**Self-driving UV-C disinfection robot for hospital wards**

**Who and why**
- Cleaning teams in hospitals and clinics disinfect rooms by hand, and results vary. They want a lamp tower that drives to marked points, treats the room while it is empty and returns to charge.
- Sold through hospital equipment catalogues. A hospital technician looks after it.

**Volume and cost**
- 200 a year. A mid-priced product: cost matters, but not ahead of safety.

**Size and mass**
- At most 550 mm wide, 650 mm long and 1,650 mm high.
- Turns on the spot within a 700 mm circle.
- At most 65 kg.

**Treatment**
- At least 150 W of lamps, shining all round.
- Uses the hospital's stock lamps: germicidal T8, 30 W, 894.6 mm between cap faces, G13 pins, tube up to 28 mm (IEC 60081). The technician changes them on the ward.
- 2.5 hours on a charge at 300 W total.

**Driving**
- 0.8 m/s on smooth indoor floors, ramps of 1 in 12 (about 5°), thresholds of 10 mm.
- Finds its own way on a stored map.
- Stops from full speed before a stair edge.
- With a flat battery, one person can wheel it away with less than 50 N.

**Safety and handling**
- Lamps go out when anyone comes near, or when a safety sensor fails.
- An emergency stop on the outside.
- Staff lean on it: with the base held, it bears 80 N forwards at its highest unit.
- Operated standing. Wiped down daily.

**Must fit**
- Our charging dock: 42 V, 3 A, two sprung contacts 102 mm above the floor and 44 mm apart. Full within 10 hours.

**Our shop**
- A small equipment maker with assembly, machining and fabrication. Local suppliers offer casting, moulding, printing, sheet work, finishing and electronics.

**Design reasoning**

## What the brief fixes

The lamp sets the height. An 895 mm tube above a base and below a screen gives a tower of about 1.5 m, so heavy things go low. I plan with 52 kg (510 N); the finished pieces may bring it nearer 55 kg.

The load cases are:
- **Ramp, 5°:** 510 N × sin 5° = 44 N, plus about 30 N of castor drag, makes 75 N.
- **Lean:** 80 N at the head's centre, 1,394 mm up. That is 80 × 1.08 = 86 N m at the deck.
- **Emergency stop** from 0.8 m/s.

## How many lamps 300 W will feed

Six lamps take 180 W, or about 212 W through ballasts and inverter at an assumed 85%. Computer, sensors, screen, lights, coils and brakes add about 69 W. That makes 281 W of the 300, and driving adds nothing to it, as the lamps burn only while the robot stands. Eight lamps would need about 351 W. Four give only 120 W. Six also pair up on three twin ballasts.

The battery holds 27 Ah. One of 20.8 Ah would last 770 / 300 = 2.57 h when new, with nothing spare; 27 Ah with a fifth lost to ageing gives 27 × 37 × 0.8 / 300 = 2.66 h, less what the charging diode's voltage drop costs. On the dock the computer, screen, router, lidar and radars sleep. Awake, they can take about 1.1 A of its 3 A, and filling would last 27 / 1.9 = 14 h; asleep, the rest takes about 0.1 A.

The lamps stand on a 119 mm radius, 60° apart, in the channels of a fluted column. The ribs reach 144 mm and the tubes 132 mm; the base below is wider than both, so a wall meets it first. The ballasts and three M8 tie rods stand inside the column.

## Turning in its own width

| Choice | Taken | Alternative | Why it loses |
|---|---|---|---|
| Drive position | two wheels on the centre line, four castors | drive axle 150 mm behind centre | the front sweeps 265 + 150 = 415 mm, an 830 mm circle |
| Springing | sprung drive wheels, rigid castors | sprung castors | the lidar would tilt with every push |
| Motor | 140 mm hub motor, direct | geared motor beside the wheel | takes width that the battery needs |
| Base skin | rolled and welded sheet | moulded shell | large tools for 200 a year |

The base is a 530 mm circle with flats 486 mm apart. The charging contacts reach 296 mm behind the axis, so the robot is 561 mm long and turns in just under 600 mm.

## Keeping the drive wheels on the floor

Each motor hangs on a milled slider with ±10 mm of travel on two 10 mm rods. Two springs press it down with 40 N each. With about 30 N of its own weight, each tyre carries 110 N. The pair keeps 220 N, and the castors take about 290 N, or 315 N near 55 kg.

- **Torque:** 75 N × 0.07 m / 2 = 2.6 N m a wheel, against 4.7 rated.
- **Grip:** 220 N × 0.6 = 130 N, against 75 N.
- **Brakes:** holding on the ramp takes 44 × 0.07 / 2 = 1.5 N m of each 3 N m spring-applied brake.
- **Guides:** the tyre stands 45 mm outboard of the rods. 110 × 45 / 38 mm between bush centres gives 130 N at each end, so friction is about 26 N at 0.1, against 81 N of spring force.

The axle lies in a U seat, and an 8 mm steel plate clamps its flat against the motor's 12 N m peak.

## Seeing edges, walls and people

The lidar looks through a slot across the front half, 190 to 239 mm up. The slot leaves the shell's front half open at that height, so four steel posts carry the deck straight from the floor plate. The front pair stands in the lidar's blind sector.

The brakes give 2 × 3 / 0.07 = 86 N, which stops 52 kg in about 0.2 m. With 0.1 s of delay the total is 0.28 m. The front drop sensors look out through the same slot and meet the floor 377 mm ahead of the castors' contact.

Down a 5° ramp, if castor drag gives no help, 86 − 44 = 42 N is left, or 0.8 m/s², and stopping from 0.8 m/s would take about 0.48 m. So the controller keeps to 0.6 m/s down ramps, which are marked on the map: 0.06 + 0.6² / (2 × 0.8) = 0.29 m, or 0.31 m near 55 kg.

Five radars watch for people. Four sit in the head, whose ABS walls let them see out. The fifth looks low to the rear, where the cap casts a shadow and the lidar is blind. An open alarm loop drops both the lamp relay and the inverter's contactor.

## Carrying a lean from head to floor

- **Neck:** an 80 × 30 × 1.5 mm box tube. 80 N × 166 mm / 3,580 mm³ = 4 MPa.
- **Lid plate:** a 4 mm star on three posts. 73 N × 74 mm / 107 mm³ = 50 MPa.
- **Tie rods:** at most 86 N m / (1.5 × 0.122 m) = 470 N on one.
- **Deck:** 3 mm steel between the rear posts. Taken as a 100 mm strip it reaches about 160 MPa of the 235 at which S235 yields. The holes in it raise that, so it has to be worked out with them, and needs a proof test.

## Materials and processes at 200 a year

| Pieces | Material | Process | What it asks of the shape |
|---|---|---|---|
| Floor plate, deck, foot and top plates | S235, 3 to 4 mm | laser | flat, with most threads cut in the plate |
| Round shell sheets, duct | DC01, 1.5 mm | laser, roll, weld | one curvature each |
| Collar; cap | DC01, 1.2 mm; 5052, 1.5 mm | spinning | round, with a 4.5 mm edge |
| Column's six channels | 5052, 1.5 mm | laser, bend, weld | straight folds |
| Power tray | 5052, 5 mm | laser | bare, to draw heat |
| Sliders | 6061 | milling | worked from above and below |
| Posts, pillars | 11SMnPb30 | turning | tapped at both ends |
| Brackets | S235 or DC01 | laser, bend | inside radius of one thickness |
| Head shell; cover | ABS | milling; laser | rounded inside corners |
| Contact plate; contacts | acetal; brass | laser; turning | simple outlines |

Bought parts include motors with brakes, castors, battery, driver, inverter, ballasts, computer, lidar, radars and screen.

## Leads that move, air that cools

Each motor lead lies in a loop beside the battery for the suspension's travel. Leads cross the lidar's level only behind the slot's rear wall. Everything the tower takes from the base passes two couplers under the deck.

The start and stop buttons stand on the cap, before the screen and 1.2 m up; on the deck they would be only 315 to 340 mm up. Their six cores share the head's plug, so the stop loop is open while the cap is off.

A 60 mm fan blows through a steel duct, up past the ballasts and out under the cap. The duct also keeps UV-C and spilt liquid off the leads inside it.

## Building and servicing it

1. Fit castors, sliders, low sensors, power tray, battery and service panel on the open floor plate.
2. Lower the welded shell over them and fit the computer.
3. Build the tower on the deck, lower it and plug it in.
4. Fit the motors from below, then the rear shell, lamps, cap and head.

The battery, fuses and filter lie behind the rear shell. For lamps, three screws and a plug free the cap; the upper holders come off, and each tube lifts and leaves sideways through a notch. Reaching the computer means lifting off the tower.

## Check against the brief

| Target | Verdict |
|---|---|
| 550 × 650 × 1,650 mm | met: 486 × 561 × 1,480 |
| 700 mm turning circle | met: just under 600 |
| 65 kg | met on the 52 kg estimate; to be weighed |
| 150 W of lamps, all round | met: 180 W; dose to be measured |
| Stock lamps, changed on the ward | met: holder faces 895 mm apart, 30 mm notches, and 28.6 mm cups in the holders, as cups of 26.5 mm would stop the thickest lamps |
| 2.5 h at 300 W | met when new: 27 × 37 / 300 = 3.33 h, less what the charging diode's voltage drop costs; not shown with a fifth lost to ageing: 2.66 h less that drop, which has to be worked out; close to the limit, and to be tested |
| Dock, full within 10 h | contacts met: at 102 mm, 44 apart; time to be tested: 27 Ah / 2.9 A = 9.3 h plus the final taper, which is close to the limit |
| 0.8 m/s, 5° ramp | met on the level and up the ramp: 109 r/min, 2.6 of 4.7 N m; missed down ramps, where it keeps to 0.6 m/s: 0.8 asks for brakes of more than 3.7 N m each, or the buyer must say whether 0.6 will do |
| 10 mm threshold | missed at a crawl: the front castors ask 145 N × 1.33 = 193 N, grip gives 130 N; to be tested at 0.3 to 0.4 m/s |
| Finding its way | to be tested, as is its return to the dock |
| Stop before an edge | met by calculation on the level: 0.28 of 0.377 m; not shown down a 5° ramp at 0.6 m/s: 0.29 to 0.31 m, but near 55 kg brakes that give under 2.7 N m each would overrun, so their least torque has to be settled with the maker; to be tested on wet floors |
| Wheeled by hand, 50 N | to be tested; 20 to 30 N expected with the brake release thrown, which frees the brakes from a reserve pack |
| Lamps out for people, or when a safety sensor fails | to be tested; a silent radar puts them out, but a failed lidar must do so too, and that has to be worked out |
| Emergency stop outside | met: on the cap, with its head 1,256 mm above the floor |
| 80 N at the head | to be tested at the deck |
| Standing use | met: the screen's centre is near 1.4 m, tilted 22°, and the start and stop buttons are 1.2 m up |
| Daily wiping | to be tested |
| Mid-range cost | not costed; parts and work must be priced before release |

Its weak spots are:
- Standing free with its brakes on, the robot rears at 30 to 35 N on the head.
- It has no bumper and no sensor for overhangs, which must be marked on the map.
- Someone lying still is found only while the robot stands, so it waits 10 s before lighting, and the lamps burn only while it stands. Rooms take longer for it.
- The column's paint is there for wiping and reflects little UV-C, so the dose rests on direct light.

## Where it tips and falls short

The model below lacks these changes, and all of them must be made before release:
1. Fixed feet beyond the shell must hold it up, standing free, under 80 N at the head, yet clear thresholds and ramps and keep to the size limits and the 700 mm circle. They must stand more than 80 × 1.39 / 510 = 0.22 m out, and the width allows 0.275 m: whether that bears the push sideways, once the robot has tilted on to them, is to be tested.
2. A bumper must cut the drives, and a depth camera watch for overhangs. The bumper's travel and the places of both have to be worked out.
3. Castor wheels of 100 mm ask 145 N × 0.75 = 109 N at a threshold, but more room: they are taller than the floor plate's 85 mm, so its height and all that stands on it have to be worked out. At a crawl the drive tyres then need √(70² − 60²) / 60 = 0.6 of grip on a square edge, which is all they have, so they must be larger or grip better.

design.py (build123d, millimetres) builds the pieces and their assembly, and ends with product, the parts list, where each made piece names the folder of its shop programs. Its other words: bodies: what moves as one, the first standing still; joins: how the copies of a body hold; joints: a tree, each at 0 in the pose drawn; holds_by: the pair that keeps a setting, or hand, or load; stops: copies that meet at the end of a range; rolls: how it runs on the floor; springs: their two ends; cables: drawn only; order: each copy with the way it comes from, and how far; show: about six seconds of the product at work; along: threaded on before the wire is fixed; yearly: how many are made in a year; spec: the ratings, loads, sizes and flows of such a product; drives: what moves each axis. Part 1 of 5:

FILE: design.py
"""Self-driving UV-C disinfection robot. The lidar and the light strips face -y, the screen and the charging contacts +y."""

import math

from build123d import *


ON = (Align.CENTER, Align.CENTER, Align.MIN)
UNDER = (Align.CENTER, Align.CENTER, Align.MAX)
CLEAR = {3: 3.4, 4: 4.5, 5: 5.5, 6: 6.6, 8: 9, 10: 11}  # clearance holes by thread
TAP_DRILL, TAP_RUN = {3: 2.5, 4: 3.3, 5: 4.2, 6: 5, 8: 6.8}, 3  # core holes, and how far they run past a blind thread
CLINCH_HOLE, STANDOFF_HOLE, STUD_HOLE = 5.4, 4.2, 4  # self-clinching M4 nut, M3 standoff and M4 stud
WIDE_HOLE = 6.2  # for M5 screws into pieces that are welded on
THIN, STOUT, PLATE, THICK, BAR = 1.5, 2, 3, 4, 5  # sheet gauges
WELD_GAP = 0.1


def polar(radius, angle):
    return radius * math.cos(math.radians(angle)), radius * math.sin(math.radians(angle))


def pair(x, y):
    return [(-x, y), (x, y)]


def four(x, y):
    return pair(x, -y) + pair(x, y)


def about(centre, points):
    return [(centre[0] + x, centre[1] + y) for x, y in points]


# Shell and deck
BASE_R, BASE_FLAT = 265, 243
SHELL_ARC = 2 * math.degrees(math.asin((BASE_FLAT - THIN) / (BASE_R - THIN)))  # the round sheets meet the side plates corner to corner
SIDE_L = 2 * polar(BASE_R - THIN, SHELL_ARC / 2)[0]
COVER_ARC = SHELL_ARC - 0.4  # the rear shell comes off, and leaves a seam of 0.9 at each side plate
SHELL_Z, DECK_Z = 87, 313
FRONT_NOTCH, DECK_FRONT = (56, 2), 261
SLOT_Z, SLOT_TOP, SLOT_BACK = 190, 239, 8
CEILING_BACK = 14
LIGHT_Z, LIGHT_H, LIGHT_R, LIGHT_ARC, LIGHT_ANGLES, LEDS = 275, 15, 3, 40, (-128, -52), 12
LIGHT_WINDOW_ARC = LIGHT_ARC + math.degrees(LIGHT_H / (BASE_R - THIN / 2))
LENS_T, LENS_H, LENS_ARC, STRIP_T = 2, 23, 46, 5
SERVICE_W, SERVICE_H, SERVICE_Z, SERVICE_R = 80, 60, 172, 5
RIM_W, RIM_LOBE_R, RIM_GAP, DECK_GAP = 15, 9, 2, 0.8
DECK_UNDER = DECK_Z - PLATE
DECK_SCREWS = four(234, 77) + four(78, 232)
ANTENNA_HOLES, ANTENNA_HOLE, ANTENNA_CLEAR, ANTENNA_ANGLE = pair(69, -222), 6.5, 14, 136  # SMA bulkhead jack
LUG_W, LUG_REACH = 24, 11.5
SHELL_LUG_R, COVER_LUG_ANGLES, SHELL_LUG_ANGLES = BASE_R - THIN - WELD_GAP - LUG_REACH, (30, 150), (235, 305)  # two in the rear shell, two in the front
COVER_PLAY, COVER_PIN_HOLE = 2, 9.5  # the rear shell's lugs stand clear of the floor plate, and screw heads in its holes locate them
SIDE_LUGS = pair(BASE_FLAT - THIN - WELD_GAP - LUG_REACH, 88)
POSTS, POST_D, POST_CLEAR = pair(112, -100) + pair(112, 140), 14, 18  # the front pair stands in the lidar's blind sector

# Chassis
FLOOR_Z, FLOOR_GAP = 85, 1
FLOOR_TOP = FLOOR_Z + THICK
CASTORS, CASTOR_ANGLES = four(165, 165), (205, 240, 215, 230)
CASTOR_D, CASTOR_H, CASTOR_TRAIL, CASTOR_W, CASTOR_STEM = 50, 72, 21, 44, 35
RISER_D, RISER_H = 30, FLOOR_Z - CASTOR_H
WHEEL_D, WHEEL_W, WHEEL_X, TRAVEL = 140, 44, 185, 10  # 5.5 inch hub motor
AXLE_Z, AXLE_D, AXLE_FLAT = WHEEL_D / 2, 16, 6.5
ROD_X, ROD_Y, ROD_D, ROD_L = 140, 40, 10, 80
SPIGOT_D, SPIGOT_L, ROD_TAP, ROD_WASHER = 8, 3.5, 14, (5.3, 15, 1)  # each rod stands in a reamed hole of the floor plate
SLIDER_W, SLIDER_L, SLIDER_H, BOSS_L, BOSS_DROP = 35, 106, 48, 42, 41
WASHER_D, WASHER_T, BUSH_T = 24, 3, 3  # rubber stops on the rods, and the flanges of the bushes that meet them
SLIDER_Z = FLOOR_TOP + WASHER_T + TRAVEL + BUSH_T
AXLE_SCREWS, AXLE_TAP, AXLE_PLATE_T = four(10, 14.5), 15, 8
BRIDGE_W, BRIDGE_SPAN, BRIDGE_L, BRIDGE_SCREW = 36, 112, 168, 74
BRIDGE_Z = FLOOR_TOP + ROD_L
# The springs give 1.26 N/mm: 28, 40 and 53 N each over the travel. That leaves 315 N on the castors, which hold 45 N m against pitching;
# the rated torque gives 43 N m and the brakes 27. The drive tyres keep 220 N, and grip with 130 N where a ramp of 5 degrees asks 75.
SPRING_D, SPRING_WIRE, SPRING_COILS, SPRING_FREE = 18, 1.6, 12, 92
SPRING_Y, SPRING_POCKET, SPRING_SEAT = 15, 19, 4
SPRING_L = BRIDGE_Z - SLIDER_Z - SPRING_SEAT
WHEEL_CUT_W, WHEEL_CUT_L, AXLE_CUT_X = 52, 152, 96
BATTERY_W, BATTERY_L, BATTERY_H, BATTERY_Y = 190, 300, 72, -40
BATTERY_SOCKET_X, BATTERY_SOCKET_Z, BATTERY_SOCKET_L = 60, 56, 8
CHARGE_FUSE_X, BLADE, BLADES = 82, (2.8, 0.8, 7.5), pair(4.05, 0)  # mini blade fuse, ISO 8820-3 type F, between the cells and the charging port
STRAP_W, STRAP_Y, STRAP_FOOT, STRAP_SCREW, STRAP_PLAY = 30, 131, 119, 109, 1  # the battery slides in from the rear
PAD, PAD_Z, LIP_H = (120, 15, 4), 15, 26  # foam at the battery's ends, and the lips that carry it
FRONT_LIP_Y, REAR_LIP_Y = BATTERY_Y - BATTERY_L / 2 - PAD[2], BATTERY_Y + BATTERY_L / 2 + PAD[2]
BATTERY_STOP_W, BATTERY_STOP_FOOT, BATTERY_STOP_SCREWS = 150, 28, pair(62, -213)
FLOOR_WINDOWS, FLOOR_WINDOW = [(0, -100), (0, 20)], (130, 90)  # the battery cools through these
DRIVER_AT, DRIVER_HOLES, DRIVER_Z = (0, 172), four(70, 30), FLOOR_TOP + THIN  # on the service panel's foot
LIDAR_Y, LIDAR_W, LIDAR_FOOT_H, LIDAR_CUT, LIDAR_HOLES = -236, 50, 35, 56, pair(20, 0)
LIDAR_Z = SLOT_Z - LIDAR_FOOT_H
LIDAR_BRACKET_W, LIDAR_BRACKET_SPAN, LIDAR_BRACKET_L, LIDAR_BRACKET_SCREW = 30, 80, 128, 54
LIDAR_NOTCH = (88, LIDAR_CUT)  # the lidar comes out downward through it
SONAR_Y, SONAR_X, SONAR_Z, SONAR_D = 185, 50, 65, 18
SONAR_BRACKET_L, SONAR_BRACKET_FOOT, SONAR_BRACKET_DROP, SONAR_SCREWS = 136, 24, 34, pair(30, 198)
SONAR_LEADS, SONAR_WASHER = four(110, 120), (4.3, 9, 0.8)  # the washers keep the screws' tips under the floor plate's top
# The rear drop sensors watch the floor 275 behind the castors and outside the wheel track. The robot backs at 0.2 m/s at most, and stops from that in 35.
DROP_X, DROP_Y, DROP_SPLAY, DROP_DIP, DROP_REACH = 96, 205, 30, 15, 18
DROP_BRACKET_W, DROP_BRACKET_FOOT, DROP_BRACKET_TAB, DROP_SCREWS = 28, 21, 30, pair(7, 13)
# The front pair stands on the slot's ceiling and looks out through the lidar slot, at the floor 375 ahead of the castors and 250 to each side.
# Stopping from 0.8 m/s takes 285: 80 in the 0.1 s until the brakes bite, and 205 on the spring brakes alone, which a mopped floor also bears.
# Down a ramp of 5 degrees it keeps to 0.6 m/s, and takes about 300.
FRONT_DROP_X, FRONT_DROP_Y, FRONT_DROP_SPLAY, FRONT_DROP_DIP, FRONT_DROP_REACH = 120, 165, 20, 35, 15
FRONT_DROP_W, FRONT_DROP_TAB, FRONT_DROP_SCREWS, SIGHT_Y, SIGHT_SLOT = 36, 26, pair(12, -13), 36, (24, 12)
PANEL_Y, PANEL_W, PANEL_TOP, PANEL_SCREWS = 250, 156, 210, pair(45, 234)
SWITCH_X, SOCKET_X, SWITCH_Z, SWITCH_HOLE, SOCKET_HOLE = -22, 23, 160, 22.3, 16.2
RELEASE_AT, RELEASE_HOLE = (3, 152), 6.2  # x and z of the brake release
RADAR_D, RADAR_AT = 18, (0, 186)  # thread, x and z of the low radar, which watches the floor in the cap's shadow and the lidar's blind quarter
EYE_D, DOCK_EYES = 12, pair(28, 189)  # thread of the drop sensors and dock receivers; x and z of the receivers
CHARGE_Y, CHARGE_W, CHARGE_TOP, CHARGE_WINDOW = 288, 110, 120, (64, 16)
CHARGE_FOOT, CHARGE_FLANGE, CHARGE_SCREWS = 24, 18, pair(30, 130)  # x and z, on the service panel
CHARGE_NOTCH_W, CHARGE_NOTCH_TOP = CHARGE_W + 2 * COVER_PLAY, CHARGE_TOP + COVER_PLAY + 1  # the rear shell passes over the bracket
CONTACT_X, CONTACT_Z, CONTACT_D, CONTACT_HEAD, CONTACT_STEM = 22, 102, 18, 3, 16
CONTACT_CHAMFER, CONTACT_RELIEF = 0.6, 3.9
CONTACT_PLATE, CONTACT_PLATE_T, CONTACT_PLATE_SCREW = (96, 28), 5, 41

# Power tray
TRAY_POSTS, TRAY_POST_D, TRAY_POST_L = pair(160, 100) + pair(108, 188), 12, 90
TRAY_Z = FLOOR_TOP + TRAY_POST_L
TRAY_TOP = TRAY_Z + BAR
TRAY_CORNERS = [(209, 14, 6), (209, 151, 10), (140, 205, 10), (-140, 205, 10), (-195, 165, 10), (-195, 14, 6)]
TRAY_SLOT_Y, TRAY_SLOT = 120, (150, 18, 8)
LEAD_CLIPS, CLIP_DROP = pair(102, 30) + pair(88, 165), 8
INVERTER_AT, INVERTER_HOLES = (-68, 62), four(74, 30)
CONTACTORS_AT, RELAY_AT, FUSE_AT, BLOCK_AT = [(-70, 168), (-168, 138)], (-18, 168), (25, 168), (68, 168)  # a contactor for the drives, and one for the lamps
LAMP_FUSE_AT, LAMP_SENSOR_AT, DIODES_AT = (-135, 138), (-175, 55), [(135, 138), (165, 138)]  # a diode for the dock, and one for the socket
EAR_HOLES = [(0, -24), (0, 24)]
RESERVE_AT, RESERVE_HOLES = (194, 82), [(0, -59), (0, 59)]  # the battery that frees the brakes
BOARD_AT, BOARD_L, BOARD_W, BOARD_T, BOARD_R = (100, 62), 156, 86, 1.6, 3
BOARD_HOLES = four(72, 24) + four(24, 24)
PLUG_PITCH, PLUG_ROW = 12, 36
FRONT_PLUGS = ["supply", "computer", "light 1", "light 2", "sonar 1", "sonar 2", "sonar 3", "sonar 4", "drop 1", "drop 2", "drop 3", "drop 4"]
REAR_PLUGS = {"contactor": -69, "buttons": -54.5, "inverter": -39, "relay": -26, "fan": -15, "driver": -3, "presence 1": 12, "presence 2": 26, "dock 1": 40, "dock 2": 52, "lamp current": 64}
PLUGS = {**{name: ((k - (len(FRONT_PLUGS) - 1) / 2) * PLUG_PITCH, -PLUG_ROW) for k, name in enumerate(FRONT_PLUGS)},
         **{name: (x, PLUG_ROW) for name, x in REAR_PLUGS.items()}, "release": (-66, 10), "charge": (64, 8)}

# Computer bay on the slot's ceiling
BAY_LIFT = 8
BAY_Z = SLOT_TOP + BAY_LIFT
COMPUTER_AT, COMPUTER_HOLES = (0, -115), [(-78.74, 74.93), (78.74, 52.07), *pair(78.74, -80.01)]  # mini-ITX holes C, F, H and J, with the sockets toward +y
ROUTER_AT, GYRO_AT, CONVERTERS_AT = (-165, -45), (-165, -130), [(146, -45), (196, -45)]
MODULE_HOLES, GYRO_HOLES = [(0, -41), (0, 41)], pair(21, 0)
BAY_HOLES = about(GYRO_AT, GYRO_HOLES) + [p for at in (ROUTER_AT, *CONVERTERS_AT) for p in about(at, MODULE_HOLES)]
COMPUTER_POSTS = about(COMPUTER_AT, COMPUTER_HOLES)

# Column
COLLAR_R, COLLAR_IN, COLLAR_H, COLLAR_T, SPUN_EDGE = 196, 151, 76, 1.2, 4.5
COLLAR_LUG_R, COLLAR_LUG_ANGLES = COLLAR_R - COLLAR_T - 1.5 * WELD_GAP - LUG_REACH, (0, 90, 180, 270)
LAMP_R, LAMP_D, LAMP_L, LAMP_PINS = 119, 25.5, 894.6, 12.7  # T8 30 W with G13 caps
LAMP_ANGLES = [-105 + 60 * k for k in range(6)]
RIB_ANGLES = [a + 30 for a in LAMP_ANGLES]
LAMP_HOLE, LAMP_NOTCH, LAMP_BUSH_BORE, LAMP_BUSH_D, LAMP_BUSH_T = 32, 30, 29, 35, 1.2  # the thickest tube of IEC 60081, 28 across, passes them all
HOLDER_D, HOLDER_H, HOLDER_CUP, HOLDER_BORE, HOLDER_EAR = 32, 24, 10, 28.6, 22
ROOT_R, ROOT_W, RIB_R, RIB_W = 96, 60, 143, 30
TONGUE_W, TONGUE_L, TONGUE_LEAD, TONGUE_SLOT = 30, 2.5, 2, (4, 33)  # the slots take a welded column that is 1 out either way
COLUMN_EARTH_DROP = 18  # a hole in each channel, under the cap: one takes the earth stud, and the column hangs by the others to be coated
PILLAR_D, PILLAR_L, TIE_R, TIE_L, TIE_DEPTH = 16, 60, 122, 845, 16
TIES, CAP_POSTS = [polar(TIE_R, a) for a in RIB_ANGLES[1::2]], [polar(TIE_R, a) for a in RIB_ANGLES[::2]]
FOOT_R, FOOT_Z, FOOT_WINDOW_Y, FOOT_WINDOW = 150, DECK_Z + PILLAR_L, -20, (124, 40, 10)
COLUMN_Z, COLUMN_H = FOOT_Z + PLATE, 806  # with the coats, the longest lamp of IEC 60081 has 1 of end play, and the shortest reaches its upper contacts
TOP_R, TOP_Z, TOP_WINDOW_R = 145, COLUMN_Z + COLUMN_H, 68
WAY_R, WAY_HOLE = 80, 14  # cable ways in the deck
HEAD_WAY, MAINS_WAY = polar(WAY_R, 45), polar(WAY_R, 165)
# Couplers RD24, M23 and M16: thread in the panel, coupling thread and its pitch, diameter and length of the plug
COUPLERS = {"Mains": (20, 24, 3.175, 28, 72), "Tower": (20, 23, 1, 26, 70), "Head": (16, 16, 0.75, 20, 58)}
COUPLER_TAIL, COUPLER_FLANGE, COUPLER_NOSE, COUPLER_NUT, COUPLER_PLAY = 16, 2.5, 11, 4, 0.2
# All that the tower takes from the base passes two couplers under the deck, whose plugs point at the rear shell.
COUPLERS_AT, COUPLER_Z = pair(57, 160), 286
COUPLER_BRACKET_W, COUPLER_BRACKET_FOOT, COUPLER_BRACKET_DROP, COUPLER_SCREWS = 38, 21, 40, pair(13.5, -14)
DUCT_R, DUCT_SEAL, DUCT_BITE = 89, (88, 93, 3), 1  # inside radius, which the cable bushes centre; radii and thickness of the foam above it, and how far its edge sinks in
DUCT_H = PILLAR_L - DUCT_SEAL[2] + DUCT_BITE
FAN_HOLES, FILTER_T, MAT_T = four(25, 25), 3, 4
CARRIER_Y, CARRIER_W, CARRIER_H, CARRIER_SIDE, CARRIER_FOOT, CARRIER_SCREWS = 8, 132, 250, 18, 28, pair(40, 25)
BALLAST_XS, BALLAST_Z, BALLAST_L, BALLAST_PITCH, CARRIER_WINDOW = (-42, 0, 42), 135, 210, 198, (90, 140, 10)
CAP_R, CAP_H, CAP_POST_D, CAP_POST_L = 148, 78, 12, 38
STOP_AT, START_AT = (-46, 84), (-2, 84)  # on the cap, before the screen; they hang between two lamps' leads
STOP_HOLE, START_HOLE = 16.2, 19.2
LID_Z = TOP_Z + PLATE + CAP_POST_L
CAP_TOP = LID_Z + THICK + THIN
LID_ARM_W, LID_HUB_R, NECK_WAY, NECK_SCREWS = 40, 48, 18, pair(26, 0)

# Neck and head; in the head, z runs from the back cover to the screen
NECK_W, NECK_D, NECK_L, NECK_R = 80, 30, 96, 3
HEAD_TILT, HEAD_W, HEAD_H, HEAD_D, HEAD_R, HEAD_EDGE = 22, 244, 168, 42, 28, 3
HEAD_WALL, HEAD_CHIN, HEAD_RIM, HEAD_FRONT, HEAD_FLOOR, HEAD_CORNER = 5, 9, 2, 3, 33, 5.5
COVER_SCREWS, COVER_BOSS_R, COVER_T = four(113, 50), 7, 2
VENT_L, VENT_W, VENT_PITCH, VENT_STEP, VENT_ROWS = 32, 4.5, 42, 12.5, (1, 2, 3, 2, 3, 2, 1)
WINDOW, WINDOW_R, SCREEN, PICTURE = (172, 110), 3, (178, 116), (154, 86)
NECK_PLATE, NECK_PLATE_SCREW, NECK_NOTCH, NECK_SLOT = (130, 35), 54, 86, (36, 16)
SCREEN_CARRIER, SCREEN_SCREWS = (206, 100), four(95, 35)
SCREEN_BOARD_AT, SCREEN_BOARD_HOLES, SCREEN_BOARD_LIFT = (42, 5), four(40, 27), 6
SPEAKER_AT, SPEAKER_HOLES, SPEAKER_LIFT = (-35, 0), four(16.5, 16.5), 25
RIBBON_AT, RIBBON_SLOT = (42, -42), (40, 8)
SCREEN_SEAT, NECK_PLATE_SEAT = (SCREEN[0] + 0.6, SCREEN[1] + 0.6), (143, 12)
COVER_INSERT_HOLE, SCREEN_INSERT_HOLE = (5, COVER_T + 11), (4, HEAD_FLOOR + 6.5)  # diameter, and depth from the back
PRESENCE, PRESENCE_Y, PRESENCE_Z = (22, 16, 4), 69, 17  # radar modules that look out through the head's four ABS walls
RADAR_TAB, RADAR_TAB_AT, RADAR_REACH = (24, 23), (-85, -53), 14  # on the screen's carrier, under the screen
RADAR_TAB_BEND = 2 * HEAD_TILT  # so the rear radar looks down as far as the front one
NECK_SEAT = Vector(0, HEAD_CHIN - HEAD_H / 2, HEAD_D / 2)
HEAD = Pos(0, 0, CAP_TOP + NECK_L) * Rot(0, 0, 180) * Rot(90 - HEAD_TILT, 0, 0) * Pos(-NECK_SEAT)

# Earth studs, by the plate that they are pressed into: place, height of the nut's face, thickness (negative if the nut is below), way of the lead
EARTHS = {
    "Tray": ((-92, 118), TRAY_TOP, BAR, 180),
    "Floor plate": ((-190, 95), FLOOR_TOP, THICK, 130),
    "Rear rim": (polar(256, 145), DECK_UNDER - BAR, -BAR, -35),
    "Slot ceiling": ((-112, -20), SLOT_TOP + THIN, THIN, 90),
    "Deck": ((-52, -2), DECK_Z, PLATE, 90),
    "Foot plate": ((0, -58), COLUMN_Z, PLATE, 180),
    "Top plate": (polar(WAY_R, 225), TOP_Z + PLATE, PLATE, 45),
    "Lid plate": ((0, -30), LID_Z, -THICK, -90),
}
EARTH_AT = {name: earth[0] for name, earth in EARTHS.items()}


def rounded(corners):
    """A face from corners (x, y) or (x, y, radius)."""
    bends = []
    for before, corner, after in zip(corners[-1:] + corners[:-1], corners, corners[1:] + corners[:1]):
        at, radius = Vector(*corner[:2]), (*corner, 0)[2]
        back, on = ((Vector(*p[:2]) - at).normalized() for p in (before, after))
        half = math.radians(back.get_angle(on)) / 2
        leg = radius / math.tan(half)
        bends.append((at + back * leg, at + (back + on).normalized() * (radius / math.sin(half) - radius), at + on * leg))
    edges = []
    for (start, middle, end), following in zip(bends, bends[1:] + bends[:1]):
        if (end - start).length > 1e-6:
            edges.append(Edge.make_three_point_arc(start, middle, end))
        if (following[0] - end).length > 1e-6:
            edges.append(Edge.make_line(end, following[0]))
    return Face(Wire(edges))


def folded(path, t):
    """The section of folded sheet: it lies to the left of the path, with an inside radius of one thickness."""
    points = [Vector(*p) for p in path]
    ways = [(b - a).normalized() for a, b in zip(points, points[1:])]
    near, far = [], []
    for point, a, b in zip(points, ways[:1] + ways, ways + ways[-1:]):
        turn = a.cross(b).Z
        other = point + Vector(-a.Y - b.Y, a.X + b.X) * (t / (1 + a.dot(b)))
        radii = (0, 0) if abs(turn) < 1e-9 else (2 * t, t) if turn > 0 else (t, 2 * t)
        near.append((point.X, point.Y, radii[0]))
        far.append((other.X, other.Y, radii[1]))
    return rounded(near + far[::-1])


def hat(span, height, length, t):
    """A top-hat section with its feet on y = 0; span and height are inside sizes."""
    return folded([(-length / 2, 0), (-span / 2, 0), (-span / 2, height), (span / 2, height), (span / 2, 0), (length / 2, 0)], t)


def outline(inset):
    """The base from above, less an inset: a circle with two flat sides."""
    with BuildSketch() as plan:
        Circle(BASE_R - inset)
        Rectangle(2 * (BASE_FLAT - inset), 2 * BASE_R, mode=Mode.INTERSECT)
        fillet(plan.vertices(), 5)
    return plan.sketch


def holes(points, d):
    """Round holes in the sketch that is being drawn."""
    with Locations(*points):
        Circle(d / 2, mode=Mode.SUBTRACT)


def facing(y):
    """A sketch plane at y whose axes are x and z; it is extruded toward -y."""
    return Plane.XZ.offset(-y)


def both_sides(points):
    return points + [(-x, -y) for x, y in points]


LAMPS = [polar(LAMP_R, a) for a in LAMP_ANGLES]
HOLDER_SCREWS = [p for a, at in zip(LAMP_ANGLES, LAMPS) for p in about(at, [polar(HOLDER_EAR, a - 90), polar(HOLDER_EAR, a + 90)])]
RODS = both_sides([(ROD_X, -ROD_Y), (ROD_X, ROD_Y)])
SPRINGS = both_sides([(ROD_X, -SPRING_Y), (ROD_X, SPRING_Y)])
BRIDGE_SCREWS = both_sides([(ROD_X, -BRIDGE_SCREW), (ROD_X, BRIDGE_SCREW)])
STRAP_SCREWS = about((0, BATTERY_Y), four(STRAP_SCREW, STRAP_Y))
LIDAR_BRACKET_SCREWS = pair(LIDAR_BRACKET_SCREW, LIDAR_Y)
SHELL_LUGS, COLLAR_LUGS = [polar(SHELL_LUG_R, a) for a in SHELL_LUG_ANGLES] + SIDE_LUGS, [polar(COLLAR_LUG_R, a) for a in COLLAR_LUG_ANGLES]
COVER_LUGS = [polar(SHELL_LUG_R, a) for a in COVER_LUG_ANGLES]
DROP_FRAMES = [Pos(s * DROP_X, DROP_Y) * Rot(0, 0, -s * DROP_SPLAY) for s in (-1, 1)]
FRONT_DROP_FRAMES = [Rot(0, 0, 180) * Pos(s * FRONT_DROP_X, FRONT_DROP_Y) * Rot(0, 0, -s * FRONT_DROP_SPLAY) for s in (-1, 1)]
DROP_TAPS = [tuple((frame * Pos(*p)).position)[:2] for frame in DROP_FRAMES for p in DROP_SCREWS]
FRONT_DROP_POSTS = [tuple((frame * Pos(*p)).position)[:2] for frame in FRONT_DROP_FRAMES for p in FRONT_DROP_SCREWS]
DROP_FACE = Rot(-90 - DROP_DIP, 0, 0) * Pos(0, DROP_REACH, THIN)  # where the sensor's flange lies on its bracket
FRONT_DROP_FACE = Rot(-90 - FRONT_DROP_DIP, 0, 0) * Pos(0, -FRONT_DROP_REACH, 0)
BAY_POSTS = BAY_HOLES + COMPUTER_POSTS + FRONT_DROP_POSTS
COUPLER_TAPS = [p for at in COUPLERS_AT for p in about(at, COUPLER_SCREWS)]
WAYS = [polar(WAY_R, a) for a in LAMP_ANGLES] + [HEAD_WAY, MAINS_WAY]
TRAY_SCREWS = about(INVERTER_AT, INVERTER_HOLES) + about(RESERVE_AT, RESERVE_HOLES) + [p for at in (*CONTACTORS_AT, FUSE_AT, BLOCK_AT, LAMP_FUSE_AT, LAMP_SENSOR_AT, *DIODES_AT) for p in about(at, EAR_HOLES)]
RELAY_SCREWS = about(RELAY_AT, [(0, -23.8), (0, 23.8)])
BALLAST_SCREWS = [(x, BALLAST_Z + k * BALLAST_PITCH / 2) for x in BALLAST_XS for k in (-1, 1)]


# ---------------------------------------------------------------- chassis


def lidar_notch():
    """The lidar's way out, from above."""
    return rounded([(x, y, 3) for x, y in pair(LIDAR_NOTCH[0] / 2, LIDAR_Y + LIDAR_NOTCH[1] / 2) + pair(LIDAR_NOTCH[0] / 2, LIDAR_Y - LIDAR_NOTCH[1])[::-1]][::-1])


def make_floor_plate():
    with BuildPart() as plate:
        with BuildSketch():
            add(outline(THIN + FLOOR_GAP))
            inner, outer, neck = WHEEL_X - WHEEL_CUT_W / 2, WHEEL_X + WHEEL_CUT_W / 2, BOSS_L / 2 + 2
            half = [(AXLE_CUT_X, neck, 5), (inner, neck, 2), (inner, WHEEL_CUT_L / 2, 8), (outer, WHEEL_CUT_L / 2, 8)]
            with PolarLocations(0, 2):  # openings for wheel, slider and motor lead
                add(rounded(half + [(x, -y, r) for x, y, r in half[::-1]]), mode=Mode.SUBTRACT)
            with Locations(*FLOOR_WINDOWS):
                RectangleRounded(*FLOOR_WINDOW, 15, mode=Mode.SUBTRACT)
            add(lidar_notch(), mode=Mode.SUBTRACT)
            holes(CASTORS, CLEAR[10])
            holes(POSTS, CLEAR[6])
            holes(RODS, SPIGOT_D)  # reamed H7 in a jig
            holes(TRAY_POSTS, CLEAR[5])
            holes(SHELL_LUGS, WIDE_HOLE)
            holes(COVER_LUGS, COVER_PIN_HOLE)
            holes(SONAR_LEADS, WAY_HOLE)
            holes([EARTH_AT["Floor plate"]], STUD_HOLE)
            holes(BRIDGE_SCREWS + STRAP_SCREWS + BATTERY_STOP_SCREWS + LIDAR_BRACKET_SCREWS + both_sides(SONAR_SCREWS) + DROP_TAPS + PANEL_SCREWS, 4)  # tapped
        extrude(amount=THICK)
    return plate.part


def make_castor_riser():
    with BuildPart() as riser:
        Cylinder(RISER_D / 2, RISER_H, align=ON)
        chamfer(riser.edges().filter_by(GeomType.CIRCLE), 0.5)
        Hole(CLEAR[10] / 2)
    return riser.part


def make_slider():
    """Carries one hub motor; z = 0 is the underside of its wings."""
    with BuildPart() as slider:
        Box(SLIDER_W, SLIDER_L, SLIDER_H, align=ON)
        Box(SLIDER_W, BOSS_L, BOSS_DROP, align=UNDER)
        with BuildSketch(Plane.YZ):  # U seat for the axle
            with Locations((0, AXLE_Z - SLIDER_Z - AXLE_D)):
                SlotCenterToCenter(2 * AXLE_D, AXLE_D, rotation=90)
        extrude(amount=SLIDER_W, both=True, mode=Mode.SUBTRACT)
        with Locations((0, -ROD_Y), (0, ROD_Y)):  # reamed H7 for a bush at each end, with lead-ins
            Cylinder(BUSH_OD / 2, SLIDER_H, align=ON, mode=Mode.SUBTRACT)
            with Locations(Location(), Location((0, 0, SLIDER_H), (180, 0, 0))):
                Cone(BUSH_OD / 2 + 0.5, BUSH_OD / 2, 0.5, align=ON, mode=Mode.SUBTRACT)
        with Locations((0, -SPRING_Y, SPRING_SEAT), (0, SPRING_Y, SPRING_SEAT)):  # pockets that seat and guide the springs
            Cylinder(SPRING_POCKET / 2, SLIDER_H, align=ON, mode=Mode.SUBTRACT)
        with Locations(*[(x, y, -BOSS_DROP) for x, y in AXLE_SCREWS]):  # tapped M5
            Cylinder(2.5, AXLE_TAP, align=ON, mode=Mode.SUBTRACT)
            Cylinder(TAP_DRILL[5] / 2, AXLE_TAP + TAP_RUN, align=ON, mode=Mode.SUBTRACT)
    return slider.part


def make_axle_plate():
    """Bears on the axle's flat and takes the motor's torque."""
    with BuildPart() as plate:
        with BuildSketch():
            RectangleRounded(SLIDER_W, BOSS_L, 3)
            holes(AXLE_SCREWS, CLEAR[5])
        extrude(amount=AXLE_PLATE_T)
    return plate.part


def make_bridge():
    with BuildPart() as bridge:
        with BuildSketch(Plane.YZ):
            add(hat(BRIDGE_SPAN, ROD_L, BRIDGE_L, PLATE))
        extrude(amount=BRIDGE_W / 2, both=True)
        with Locations((0, -ROD_Y), (0, ROD_Y)):
            Hole(CLEAR[5] / 2)
        with Locations((0, -BRIDGE_SCREW), (0, BRIDGE_SCREW)):
            Hole(CLEAR[5] / 2)  # wide for their M4 screws: the bridge is tightened with the slider at the top, which sets the rods' upper ends
    return bridge.part


def make_spring():
    with BuildPart() as spring:
        Cylinder(SPRING_D / 2, SPRING_L, align=ON)
        Hole(SPRING_D / 2 - SPRING_WIRE)
    return spring.part


def make_battery_strap():
    """A hoop that guides the battery and keeps it down."""
    with BuildPart() as strap:
        with BuildSketch(Plane.XZ):
            add(hat(BATTERY_W + 2 * STRAP_PLAY, BATTERY_H + STRAP_PLAY, 2 * STRAP_FOOT, STOUT))
        extrude(amount=STRAP_W / 2, both=True)
        with Locations(*pair(STRAP_SCREW, 0)):
            Hole(CLEAR[4] / 2)
    return strap.part


def make_battery_stop():
    """The angle that the battery's front end bears on; x and y are the robot's."""
    with BuildPart() as stop:
        with BuildSketch(Plane.YZ):
            add(folded([(FRONT_LIP_Y - BATTERY_STOP_FOOT, 0), (FRONT_LIP_Y, 0), (FRONT_LIP_Y, LIP_H)], STOUT))
        extrude(amount=BATTERY_STOP_W / 2, both=True)
        extrude(lidar_notch(), amount=STOUT, dir=(0, 0, 1), mode=Mode.SUBTRACT)
        with Locations(*BATTERY_STOP_SCREWS):
            Hole(CLEAR[4] / 2)
    return stop.part


def make_lidar_bracket():
    """Its feet are screwed under the floor plate."""
    with BuildPart() as bracket:
        with BuildSketch(Plane.XZ):
            add(hat(LIDAR_BRACKET_SPAN, LIDAR_Z - FLOOR_Z, LIDAR_BRACKET_L, THIN))
        extrude(amount=LIDAR_BRACKET_W / 2, both=True)
        with Locations(*pair(LIDAR_BRACKET_SCREW, 0)):
            Hole(CLEAR[4] / 2)
        with Locations(*LIDAR_HOLES):
            Hole(CLEAR[3] / 2)
    return bracket.part


def make_sonar_bracket():
    """Hangs under the floor plate; its face looks along +y from y = 0."""
    with BuildPart() as bracket:
        with BuildSketch(Plane.YZ):
            add(folded([(SONAR_BRACKET_FOOT, 0), (-STOUT, 0), (-STOUT, -SONAR_BRACKET_DROP)], STOUT))
        extrude(amount=SONAR_BRACKET_L / 2, both=True)
        with Locations(*about((0, -SONAR_Y), SONAR_SCREWS)):
            Hole(CLEAR[4] / 2)
        with BuildSketch(facing(0)):
            with Locations(*pair(SONAR_X, SONAR_Z - FLOOR_Z)):
                Circle(SONAR_D / 2 + 0.15)
        extrude(amount=STOUT, mode=Mode.SUBTRACT)
    return bracket.part


def make_drop_sensor_bracket():
    """Hangs under the floor plate; its tab aims the sensor along +y and down."""
    with BuildPart() as bracket:
        with BuildSketch(Plane.YZ):
            add(folded([(DROP_BRACKET_FOOT, 0), (0, 0), polar(DROP_BRACKET_TAB, -90 - DROP_DIP)], THIN))
        extrude(amount=DROP_BRACKET_W / 2, both=True)
        with Locations(*DROP_SCREWS):
            Hole(CLEAR[4] / 2)
        with Locations(DROP_FACE):
            Hole(EYE_D / 2 + 0.15, THIN)
    return bracket.part


def make_front_drop_bracket():
    """Stands on two standoffs of the slot's ceiling; its tab leans over, and aims the sensor along +y and down."""
    with BuildPart() as bracket:
        with BuildSketch(Plane.YZ):
            add(folded([(-DROP_BRACKET_FOOT, 0), (0, 0), polar(FRONT_DROP_TAB, 90 - FRONT_DROP_DIP)], THIN))
        extrude(amount=FRONT_DROP_W / 2, both=True)
        with Locations(*FRONT_DROP_SCREWS):
            Hole(CLEAR[3] / 2)
        with Locations(FRONT_DROP_FACE):
            Hole(EYE_D / 2 + 0.15, THIN)
    return bracket.part


def make_service_panel():
    """A drawer behind the shell's rear window: its face, at y = 0, carries the charge bracket, its foot the motor driver, and its lip holds the battery in."""
    lip = REAR_LIP_Y - PANEL_Y
    with BuildPart() as panel:
        with BuildSketch(Plane.YZ):
            add(folded([(lip, LIP_H), (lip, 0), (0, 0), (0, PANEL_TOP - FLOOR_TOP)], THIN))
        extrude(amount=PANEL_W / 2, both=True)
        with Locations(*about((0, -PANEL_Y), PANEL_SCREWS)):
            Hole(CLEAR[4] / 2)
        with Locations(*about((0, -PANEL_Y), about(DRIVER_AT, DRIVER_HOLES))):
            Hole(STUD_HOLE / 2)
        with BuildSketch(facing(0)):
            for (x, z), d in [((SWITCH_X, SWITCH_Z), SWITCH_HOLE), ((SOCKET_X, SWITCH_Z), SOCKET_HOLE), *[(p, EYE_D + 0.3) for p in DOCK_EYES],
                              (RELEASE_AT, RELEASE_HOLE), (RADAR_AT, RADAR_D + 0.3),
                              *[(p, GROMMET_HOLE) for p in pair(CONTACT_X, CONTACT_Z)], *[(p, CLINCH_HOLE) for p in CHARGE_SCREWS]]:
                with Locations((x, z - FLOOR_TOP)):
                    Circle(d / 2)
        extrude(amount=THIN, mode=Mode.SUBTRACT)
    return panel.part


def make_charge_bracket():
    """A folded box that is screwed to the service panel and comes out with it; its face is at y = 0 and its foot lies under z = 0."""
    top, deep = CHARGE_TOP - FLOOR_Z, CHARGE_Y - PANEL_Y
    with BuildPart() as bracket:
        with BuildSketch(Plane.YZ):
            add(folded([(-CHARGE_FOOT, -STOUT), (0, -STOUT), (0, top), (STOUT - deep, top), (STOUT - deep, top + CHARGE_FLANGE)], STOUT))
        extrude(amount=CHARGE_W / 2 - 3 * STOUT, both=True)
        with BuildSketch(Plane.XY.offset(THICK + 1)):
            add(folded([(CHARGE_W / 2, -deep), (CHARGE_W / 2, 0), (-CHARGE_W / 2, 0), (-CHARGE_W / 2, -deep)], STOUT))
        extrude(amount=top - 3 * STOUT - THICK - 1)
        with BuildSketch(facing(STOUT - deep)):
            with Locations(*about((0, -FLOOR_Z), CHARGE_SCREWS)):
                Circle(CLEAR[4] / 2)
        extrude(amount=STOUT, mode=Mode.SUBTRACT)
        with BuildSketch(facing(0)):
            with Locations((0, CONTACT_Z - FLOOR_Z)):
                RectangleRounded(*CHARGE_WINDOW, 4)
                with Locations(*pair(CONTACT_PLATE_SCREW, 0)):
                    Circle(CLINCH_HOLE / 2)
        extrude(amount=STOUT, mode=Mode.SUBTRACT)
    return bracket.part


def make_contact_plate():
    with BuildPart() as plate:
        with BuildSketch():
            RectangleRounded(*CONTACT_PLATE, 5)
            holes(pair(CONTACT_X, 0), CLEAR[5])
            holes(pair(CONTACT_PLATE_SCREW, 0), CLEAR[4])
        extrude(amount=CONTACT_PLATE_T)
    return plate.part


def make_charge_contact():
    """A button with an M5 stem, which the dock's sprung contact meets."""
    with BuildPart() as contact:
        Cylinder(CONTACT_D / 2, CONTACT_HEAD, align=ON)
        Cylinder(2.5, CONTACT_STEM, align=UNDER)
        ends = contact.edges().filter_by(GeomType.CIRCLE).sort_by(Axis.Z)
        chamfer([ends[0], ends[-1]], CONTACT_CHAMFER)
        with Locations((0, 0, -CONTACT_HEAD / 2)):  # thread relief
            Cylinder(2.5, CONTACT_HEAD, mode=Mode.SUBTRACT)
            Cylinder(CONTACT_RELIEF / 2, CONTACT_HEAD)
    return contact.part


def post(d, length, thread, depth):
    """A turned post, tapped at both ends."""
    with BuildPart() as part:
        Cylinder(d / 2, length, align=ON)
        chamfer(part.edges().filter_by(GeomType.CIRCLE), 0.5)
        with Locations(Location(), Location((0, 0, length), (180, 0, 0))):
            Cylinder(thread / 2, depth, align=ON, mode=Mode.SUBTRACT)
            Cylinder(TAP_DRILL[thread] / 2, depth + TAP_RUN, align=ON, mode=Mode.SUBTRACT)
    return part.part


DECK_POST = (POST_D, DECK_UNDER - FLOOR_TOP, 6, 16)  # diameter, length, thread, depth of thread
TRAY_POST = (TRAY_POST_D, TRAY_POST_L, 5, 12)
PILLAR = (PILLAR_D, PILLAR_L, 8, TIE_DEPTH + 3)
CAP_POST = (CAP_POST_D, CAP_POST_L, 5, 12)


def make_deck_post():
    return post(*DECK_POST)


def make_tray_post():
    return post(*TRAY_POST)


def make_pillar():
    return post(*PILLAR)


def make_cap_post():
    return post(*CAP_POST)


def make_tray():
    with BuildPart() as tray:
        with BuildSketch():
            add(rounded(TRAY_CORNERS))
            with Locations((0, TRAY_SLOT_Y)):
                RectangleRounded(*TRAY_SLOT, mode=Mode.SUBTRACT)
            holes(POSTS[2:], POST_CLEAR)
            holes(TRAY_POSTS, CLEAR[5])
            holes([EARTH_AT["Tray"]], STUD_HOLE)
            holes(TRAY_SCREWS + RELAY_SCREWS, 4)  # tapped
            holes(about(BOARD_AT, BOARD_HOLES), 3)  # tapped
        extrude(amount=BAR)
    return tray.part


def make_control_board():
    with BuildPart() as board:
        with BuildSketch():
            RectangleRounded(BOARD_L, BOARD_W, BOARD_R)
            holes(BOARD_HOLES, 3.2)
        extrude(amount=BOARD_T)
    return board.part


# ---------------------------------------------------------------- shell and deck


def shell_sheet(angle, bottom, top, arc=SHELL_ARC):
    """A rolled sheet between the side plates, which faces toward the angle; z = 0 is the floor of the room."""
    return Rot(0, 0, angle) * Pos(0, 0, (bottom + top) / 2) * curved_band(BASE_R - THIN, BASE_R, top - bottom, arc)


def make_rear_shell():
    """The service cover. It hangs on two deck screws; with these and its two pins out, it drops clear of the deck and comes off to the rear."""
    with BuildPart() as shell:
        add(shell_sheet(90, SHELL_Z, DECK_Z, COVER_ARC))
        with BuildSketch(facing(BASE_R + THIN)):
            with Locations((0, SERVICE_Z)):
                RectangleRounded(SERVICE_W, SERVICE_H, SERVICE_R)
            with Locations((0, SHELL_Z)):
                RectangleRounded(CHARGE_NOTCH_W, 2 * (CHARGE_NOTCH_TOP - SHELL_Z), SERVICE_R)
        extrude(amount=15, mode=Mode.SUBTRACT)
    return shell.part


def make_front_shell():
    with BuildPart() as shell:
        add(shell_sheet(-90, SHELL_Z, SLOT_Z))
        with Locations((0, -BASE_R, SHELL_Z)):
            Box(FRONT_NOTCH[0], 10, FRONT_NOTCH[1], align=ON, mode=Mode.SUBTRACT)
    return shell.part


def make_light_band():
    with BuildPart() as band:
        add(shell_sheet(-90, SLOT_TOP, DECK_Z))
        for angle in LIGHT_ANGLES:
            add(Rot(0, 0, angle) * Pos(0, 0, LIGHT_Z) * curved_window(BASE_R - 2 * THIN, BASE_R + THIN, LIGHT_H, LIGHT_WINDOW_ARC, LIGHT_R), mode=Mode.SUBTRACT)
    return band.part


def make_side_plate():
    """Its x is the robot's y, and its y the height above the floor."""
    with BuildPart() as plate:
        with BuildSketch():
            with Locations((0, SHELL_Z)):
                Rectangle(SIDE_L, DECK_Z - SHELL_Z, align=(Align.CENTER, Align.MIN))
            with Locations((SLOT_BACK, SLOT_Z)):  # the lidar slot ends here
                Rectangle(SIDE_L, SLOT_TOP - SLOT_Z, align=(Align.MAX, Align.MIN), mode=Mode.SUBTRACT)
        extrude(amount=THIN)
    return plate.part


def curved_band(inner, outer, height, arc):
    """A piece of a ring about z, centred on +x and on z = 0."""
    section = Plane.XZ * Pos((inner + outer) / 2, 0) * Face.make_rect(outer - inner, height)
    return Solid.revolve(section.rotate(Axis.Z, -arc / 2), arc, Axis.Z)


def curved_window(inner, outer, height, arc, radius):
    """The same with round corners."""
    band = curved_band(inner, outer, height, arc)
    return band.fillet(radius, band.edges().filter_by(GeomType.LINE).group_by(SortBy.LENGTH)[0])


def make_slot_floor():
    """The floor of the lidar slot, with the slot's rear wall folded up from it; z = 0 is its top."""
    with BuildPart() as floor:
        with BuildSketch(Plane.YZ):
            add(folded([(-BASE_R, -THIN), (SLOT_BACK + THIN, -THIN), (SLOT_BACK + THIN, SLOT_TOP - SLOT_Z)], THIN))
        extrude(amount=BASE_R, both=True)
        with BuildSketch():
            add(outline(THIN + WELD_GAP))
            with Locations((0, LIDAR_Y - LIDAR_CUT / 2)):
                RectangleRounded(LIDAR_CUT, 2 * LIDAR_CUT, 1, mode=Mode.SUBTRACT)
            holes(POSTS[:2], POST_CLEAR)
        extrude(amount=SLOT_TOP, both=True, mode=Mode.INTERSECT)
    return floor.part


def make_slot_ceiling():
    with BuildPart() as ceiling:
        with BuildSketch():
            add(outline(THIN + WELD_GAP))
            with Locations((0, CEILING_BACK)):
                Rectangle(2 * BASE_R, BASE_R, align=(Align.CENTER, Align.MIN), mode=Mode.SUBTRACT)
            holes(POSTS[:2], POST_CLEAR)
            with Locations(*FRONT_DROP_FRAMES), Locations((0, SIGHT_Y)):  # the front drop sensors look through these
                SlotOverall(*SIGHT_SLOT, rotation=90, mode=Mode.SUBTRACT)
            holes(BAY_POSTS, STANDOFF_HOLE)
            holes([EARTH_AT["Slot ceiling"]], STUD_HOLE)
        extrude(amount=THIN)
    return ceiling.part


def rim(cut_at, keep):
    """Welded inside the shell's top edge, in front of or behind a cut; the deck lies on it."""
    with BuildPart() as ring:
        with BuildSketch():
            add(outline(THIN + WELD_GAP))
            with BuildSketch(mode=Mode.SUBTRACT):
                add(outline(RIM_W))
                holes(DECK_SCREWS[:4], 2 * RIM_LOBE_R + 4)
                holes(DECK_SCREWS[4:], 2 * RIM_LOBE_R)
                holes(ANTENNA_HOLES, 4 * RIM_LOBE_R + 4)
            holes(DECK_SCREWS, 5)  # tapped
            holes(ANTENNA_HOLES, ANTENNA_HOLE)
            holes([EARTH_AT["Rear rim"]], STUD_HOLE)
            split(bisect_by=facing(cut_at), keep=keep)
        extrude(amount=BAR)
    return ring.part


def make_front_rim():
    return rim(SIDE_L / 2 - RIM_GAP, Keep.TOP)


def make_rear_rim():
    return rim(SIDE_L / 2 + RIM_GAP, Keep.BOTTOM)


def make_lug():
    """Welded in the shell and the collar; its outer edge follows the shell."""
    radius = BASE_R - THIN - WELD_GAP
    with BuildPart() as lug:
        with BuildSketch():
            with Locations((LUG_W / 2, 0)):
                RectangleRounded(2 * LUG_W, LUG_W, 5)
            with Locations((LUG_REACH - radius, 0)):
                Circle(radius, mode=Mode.INTERSECT)
            holes([(0, 0)], 5)  # tapped
        extrude(amount=BAR)
    return lug.part


def make_light_lens():
    with BuildPart() as lens:
        add(curved_band(BASE_R - THIN - LENS_T, BASE_R - THIN, LENS_H, LENS_ARC))
    return lens.part


def make_deck():
    with BuildPart() as deck:
        with BuildSketch():
            add(outline(THIN + DECK_GAP))
            split(bisect_by=facing(-DECK_FRONT), keep=Keep.BOTTOM)
            holes(DECK_SCREWS + COLLAR_LUGS, WIDE_HOLE)
            holes(ANTENNA_HOLES, ANTENNA_CLEAR)
            holes(POSTS, CLEAR[6])
            holes(TIES, CLEAR[8])
            holes(LAMPS, LAMP_HOLE)
            holes(WAYS, WAY_HOLE)
            holes([(0, 0)], FAN_BORE)
            holes(FAN_HOLES, CLINCH_HOLE)
            holes([EARTH_AT["Deck"]], STUD_HOLE)
            holes(HOLDER_SCREWS + COUPLER_TAPS, 3)  # tapped
        extrude(amount=PLATE)
    return deck.part


def make_coupler_bracket():
    """Hangs under the deck; its face looks along +y from y = 0."""
    with BuildPart() as bracket:
        with BuildSketch(Plane.YZ):
            add(folded([(0, -COUPLER_BRACKET_DROP), (0, 0), (-COUPLER_BRACKET_FOOT, 0)], STOUT))
        extrude(amount=COUPLER_BRACKET_W / 2, both=True)
        with Locations(*COUPLER_SCREWS):
            Hole(CLEAR[3] / 2)
        with BuildSketch(facing(0)):
            with Locations((0, COUPLER_Z - DECK_UNDER)):
                Circle((COUPLERS["Tower"][0] + COUPLER_PLAY) / 2)
        extrude(amount=STOUT, mode=Mode.SUBTRACT)
    return bracket.part


# ---------------------------------------------------------------- column


def spun(radius, hole, height, t):
    """A spun cup with its flat face under z = 0."""
    with BuildPart() as cup:
        with BuildSketch(Plane.XZ):
            add(rounded([(hole, 0), (radius, 0, SPUN_EDGE), (radius, -height), (radius - t, -height), (radius - t, -t, SPUN_EDGE - t), (hole, -t)]))
        revolve(axis=Axis.Z)
    return cup.part


def make_collar():
    return spun(COLLAR_R, COLLAR_IN, COLLAR_H, COLLAR_T)


def make_cap():
    with BuildPart() as cap:
        add(spun(CAP_R, NECK_WAY / 2, CAP_H, THIN))
        with Locations(*CAP_POSTS, *NECK_SCREWS):
            Hole(CLEAR[5] / 2)
        for at, d in ((STOP_AT, STOP_HOLE), (START_AT, START_HOLE)):
            with Locations(at):
                Hole(d / 2)
    return cap.part


def make_duct():
    """Stands between deck and foot plate, inside the lamps: it leads the fan's air up the column, and keeps UV-C and spilt liquid from the leads and the fan."""
    with BuildPart() as duct:
        Cylinder(DUCT_R + THIN, DUCT_H, align=ON)
        Hole(DUCT_R)
    return duct.part


def tongue_slots():
    """Slots for the reflectors' tongues; the lower ones drain outside the duct."""
    with PolarLocations(ROOT_R - THIN / 2, len(LAMPS), LAMP_ANGLES[0]):
        Rectangle(*TONGUE_SLOT, mode=Mode.SUBTRACT)


def make_foot_plate():
    with BuildPart() as plate:
        with BuildSketch():
            Circle(FOOT_R)
            tongue_slots()
            with Locations((0, FOOT_WINDOW_Y)):  # air and lamp leads
                RectangleRounded(*FOOT_WINDOW, mode=Mode.SUBTRACT)
            holes(LAMPS, LAMP_HOLE)
            holes(TIES, CLEAR[8])
            holes([HEAD_WAY], WAY_HOLE)
            holes(CARRIER_SCREWS, CLINCH_HOLE)
            holes([EARTH_AT["Foot plate"]], STUD_HOLE)
        extrude(amount=PLATE)
    return plate.part

def make_top_plate():
    with BuildPart() as plate:
        with BuildSketch() as plan:
            Circle(TOP_R)
            with PolarLocations(TOP_R, len(LAMPS), LAMP_ANGLES[0]):  # the lamps go in from the side, and the air leaves here
                SlotCenterToCenter(2 * (TOP_R - LAMP_R), LAMP_NOTCH, mode=Mode.SUBTRACT)
            fillet(plan.vertices().filter_by(lambda v: math.hypot(v.X, v.Y) > TOP_R - 0.01 and abs(v.Y) > 0.01), 4)
            Circle(TOP_WINDOW_R, mode=Mode.SUBTRACT)
            tongue_slots()
            holes(TIES, CLEAR[8])
            holes(CAP_POSTS, CLEAR[5])
            holes([HEAD_WAY], COUPLERS["Head"][0] + COUPLER_PLAY)
            holes([EARTH_AT["Top plate"]], STUD_HOLE)
            holes(HOLDER_SCREWS, 3)  # tapped
        extrude(amount=PLATE)
    return plate.part


def make_reflector():
    """One lamp channel, open toward +x, and the rib beside it; the rib's free edge is welded to the next channel."""
    middle, across = Vector(*polar(RIB_R, 30)), Vector(*polar(RIB_W / 2, 120))
    near, far, root = middle - across, middle + across, Vector(ROOT_R, ROOT_W / 2)
    wall = near - (near - root).normalized() * (THIN + 0.5 * WELD_GAP)
    with BuildPart() as reflector:
        with BuildSketch():
            add(folded([(wall.X, -wall.Y), (root.X, -root.Y), (root.X, root.Y), (near.X, near.Y), (far.X, far.Y)], THIN))
        extrude(amount=COLUMN_H)
        with BuildSketch(Plane.YZ.offset(ROOT_R - THIN)):  # a tapered tongue at each end
            side = [(TONGUE_W / 2 - TONGUE_LEAD, -TONGUE_L), (TONGUE_W / 2, 0), (TONGUE_W / 2, COLUMN_H), (TONGUE_W / 2 - TONGUE_LEAD, COLUMN_H + TONGUE_L)]
            Polygon(*side, *[(-y, z) for y, z in side[::-1]], align=None)
        extrude(amount=THIN)
        with Locations(Location((ROOT_R, 0, COLUMN_H - COLUMN_EARTH_DROP), (0, 90, 0))):
            Hole(STUD_HOLE / 2, THIN)
    return reflector.part


def make_ballast_carrier():
    """A channel that stands in the column; the ballasts lie on its face at y = 0."""
    with BuildPart() as carrier:
        with BuildSketch(Plane.XY.offset(4 * STOUT)):
            add(folded([(-CARRIER_W / 2, CARRIER_SIDE), (-CARRIER_W / 2, 0), (CARRIER_W / 2, 0), (CARRIER_W / 2, CARRIER_SIDE)], STOUT))
        extrude(amount=CARRIER_H - 4 * STOUT)
        with BuildSketch(Plane.YZ):
            add(folded([(0, CARRIER_FOOT), (0, 0), (CARRIER_FOOT, 0)], STOUT))
        extrude(amount=CARRIER_W / 2 - 4 * STOUT, both=True)
        with Locations(*about((0, -CARRIER_Y), CARRIER_SCREWS)):
            Hole(CLEAR[4] / 2)
        with BuildSketch(facing(STOUT)):
            with Locations(*BALLAST_SCREWS):
                Circle(CLINCH_HOLE / 2)
            with Locations((0, BALLAST_Z)):  # saves weight, and lets the air reach their backs
                RectangleRounded(*CARRIER_WINDOW)
        extrude(amount=STOUT, mode=Mode.SUBTRACT)
    return carrier.part


def make_lid_plate():
    """Lies under the cap's lid and carries the neck on to the three cap posts."""
    with BuildPart() as plate:
        with BuildSketch() as sketch:
            Circle(LID_HUB_R)
            with PolarLocations(TIE_R / 2, len(CAP_POSTS), RIB_ANGLES[0]):
                SlotCenterToCenter(TIE_R, LID_ARM_W)
            fillet(sketch.vertices().filter_by(lambda v: abs(math.hypot(v.X, v.Y) - LID_HUB_R) < 0.01 and abs(v.Y) > 0.01), 10)
            holes([(0, 0)], WAY_HOLE)
            holes(CAP_POSTS + NECK_SCREWS, CLEAR[5])
            holes([EARTH_AT["Lid plate"]], STUD_HOLE)
        extrude(amount=THICK)
    return plate.part


# ---------------------------------------------------------------- neck and head


def make_neck():
    with BuildPart() as neck:
        with BuildSketch():
            RectangleRounded(NECK_W, NECK_D, NECK_R)
            RectangleRounded(NECK_W - 2 * THIN, NECK_D - 2 * THIN, NECK_R - THIN, mode=Mode.SUBTRACT)
        extrude(amount=NECK_L + NECK_D)
        split(bisect_by=Plane((0, 0, NECK_L), z_dir=(0, *polar(1, 90 + HEAD_TILT))), keep=Keep.BOTTOM)
    return neck.part


def make_neck_plug():
    with BuildPart() as plug:
        with BuildSketch():
            RectangleRounded(NECK_W - 2 * THIN - 0.4, NECK_D - 2 * THIN - 0.4, 2)
            SlotOverall(*NECK_SLOT, mode=Mode.SUBTRACT)
            holes(NECK_SCREWS, 5)  # tapped
        extrude(amount=BAR)
    return plug.part


def make_neck_plate():
    with BuildPart() as plate:
        with BuildSketch():
            RectangleRounded(*NECK_PLATE, 2)
            SlotOverall(*NECK_SLOT, mode=Mode.SUBTRACT)
            holes(pair(NECK_PLATE_SCREW, 0), 5)  # tapped
        extrude(amount=BAR)
    return plate.part


def head_room():
    """The inside of the head, with the four bosses for the cover and a thick chin for the neck."""
    with BuildSketch() as room:
        RectangleRounded(HEAD_W - 2 * HEAD_WALL, HEAD_H - 2 * HEAD_WALL, HEAD_R - HEAD_WALL)
        with Locations(*[(x + math.copysign(COVER_BOSS_R, x), y) for x, y in COVER_SCREWS]):
            SlotCenterToCenter(2 * COVER_BOSS_R, 2 * COVER_BOSS_R, mode=Mode.SUBTRACT)
        split(bisect_by=facing(NECK_SEAT.Y), keep=Keep.BOTTOM)
    return room.sketch.face().outer_wire().offset_2d(-HEAD_CORNER).offset_2d(HEAD_CORNER)


def make_head_shell():
    deep = HEAD_D - HEAD_FRONT
    with BuildPart() as head:
        with BuildSketch():
            RectangleRounded(HEAD_W, HEAD_H, HEAD_R)
        extrude(amount=HEAD_D)
        fillet(head.edges().group_by(Axis.Z)[-1], HEAD_EDGE)
        with BuildSketch():  # rebate for the cover
            RectangleRounded(HEAD_W - 2 * HEAD_RIM, HEAD_H - 2 * HEAD_RIM, HEAD_R - HEAD_RIM)
        extrude(amount=COVER_T, mode=Mode.SUBTRACT)
        extrude(Face(head_room()), amount=HEAD_FLOOR, dir=(0, 0, 1), mode=Mode.SUBTRACT)
        with BuildSketch():  # seats of the screen and the neck plate, and the neck's notch
            RectangleRounded(*SCREEN_SEAT, HEAD_CORNER)
            with Locations((0, NECK_SEAT.Y)):
                RectangleRounded(*NECK_PLATE_SEAT, HEAD_CORNER, align=(Align.CENTER, Align.MIN))
                Rectangle(NECK_NOTCH, 2 * HEAD_CHIN + 2)
        extrude(amount=deep, mode=Mode.SUBTRACT)
        with BuildSketch():
            RectangleRounded(*WINDOW, WINDOW_R)
        extrude(amount=HEAD_D, mode=Mode.SUBTRACT)
        with Locations(*COVER_SCREWS):  # for heat-set inserts
            Cylinder(COVER_INSERT_HOLE[0] / 2, COVER_INSERT_HOLE[1], align=ON, mode=Mode.SUBTRACT)
        with Locations(*SCREEN_SCREWS):
            Cylinder(SCREEN_INSERT_HOLE[0] / 2, SCREEN_INSERT_HOLE[1], align=ON, mode=Mode.SUBTRACT)
        with BuildSketch(facing(NECK_SEAT.Y)):
            with Locations(*pair(NECK_PLATE_SCREW, NECK_SEAT.Z)):
                Circle(CLEAR[5] / 2)
        extrude(amount=HEAD_CHIN, mode=Mode.SUBTRACT)
    return head.part


def make_screen_carrier():
    """Clamps the screen in its seat, and carries its board, the speaker and, on a tab that is bent back, the rear radar."""
    x, y = RADAR_TAB_AT
    with BuildPart() as carrier:
        with BuildSketch():
            RectangleRounded(*SCREEN_CARRIER, 5)
            with Locations(RIBBON_AT):
                SlotOverall(*RIBBON_SLOT, mode=Mode.SUBTRACT)
            holes(SCREEN_SCREWS, CLEAR[3])
            holes(about(SCREEN_BOARD_AT, SCREEN_BOARD_HOLES) + about(SPEAKER_AT, SPEAKER_HOLES), STANDOFF_HOLE)
        extrude(amount=THIN)
        with BuildSketch(Plane.YZ.offset(x)):
            add(folded([(-SCREEN_CARRIER[1] / 2, THIN), (y, THIN), *about((y, THIN), [polar(RADAR_TAB[1], 180 + RADAR_TAB_BEND)])], THIN))
        extrude(amount=RADAR_TAB[0] / 2, both=True)
    return carrier.part
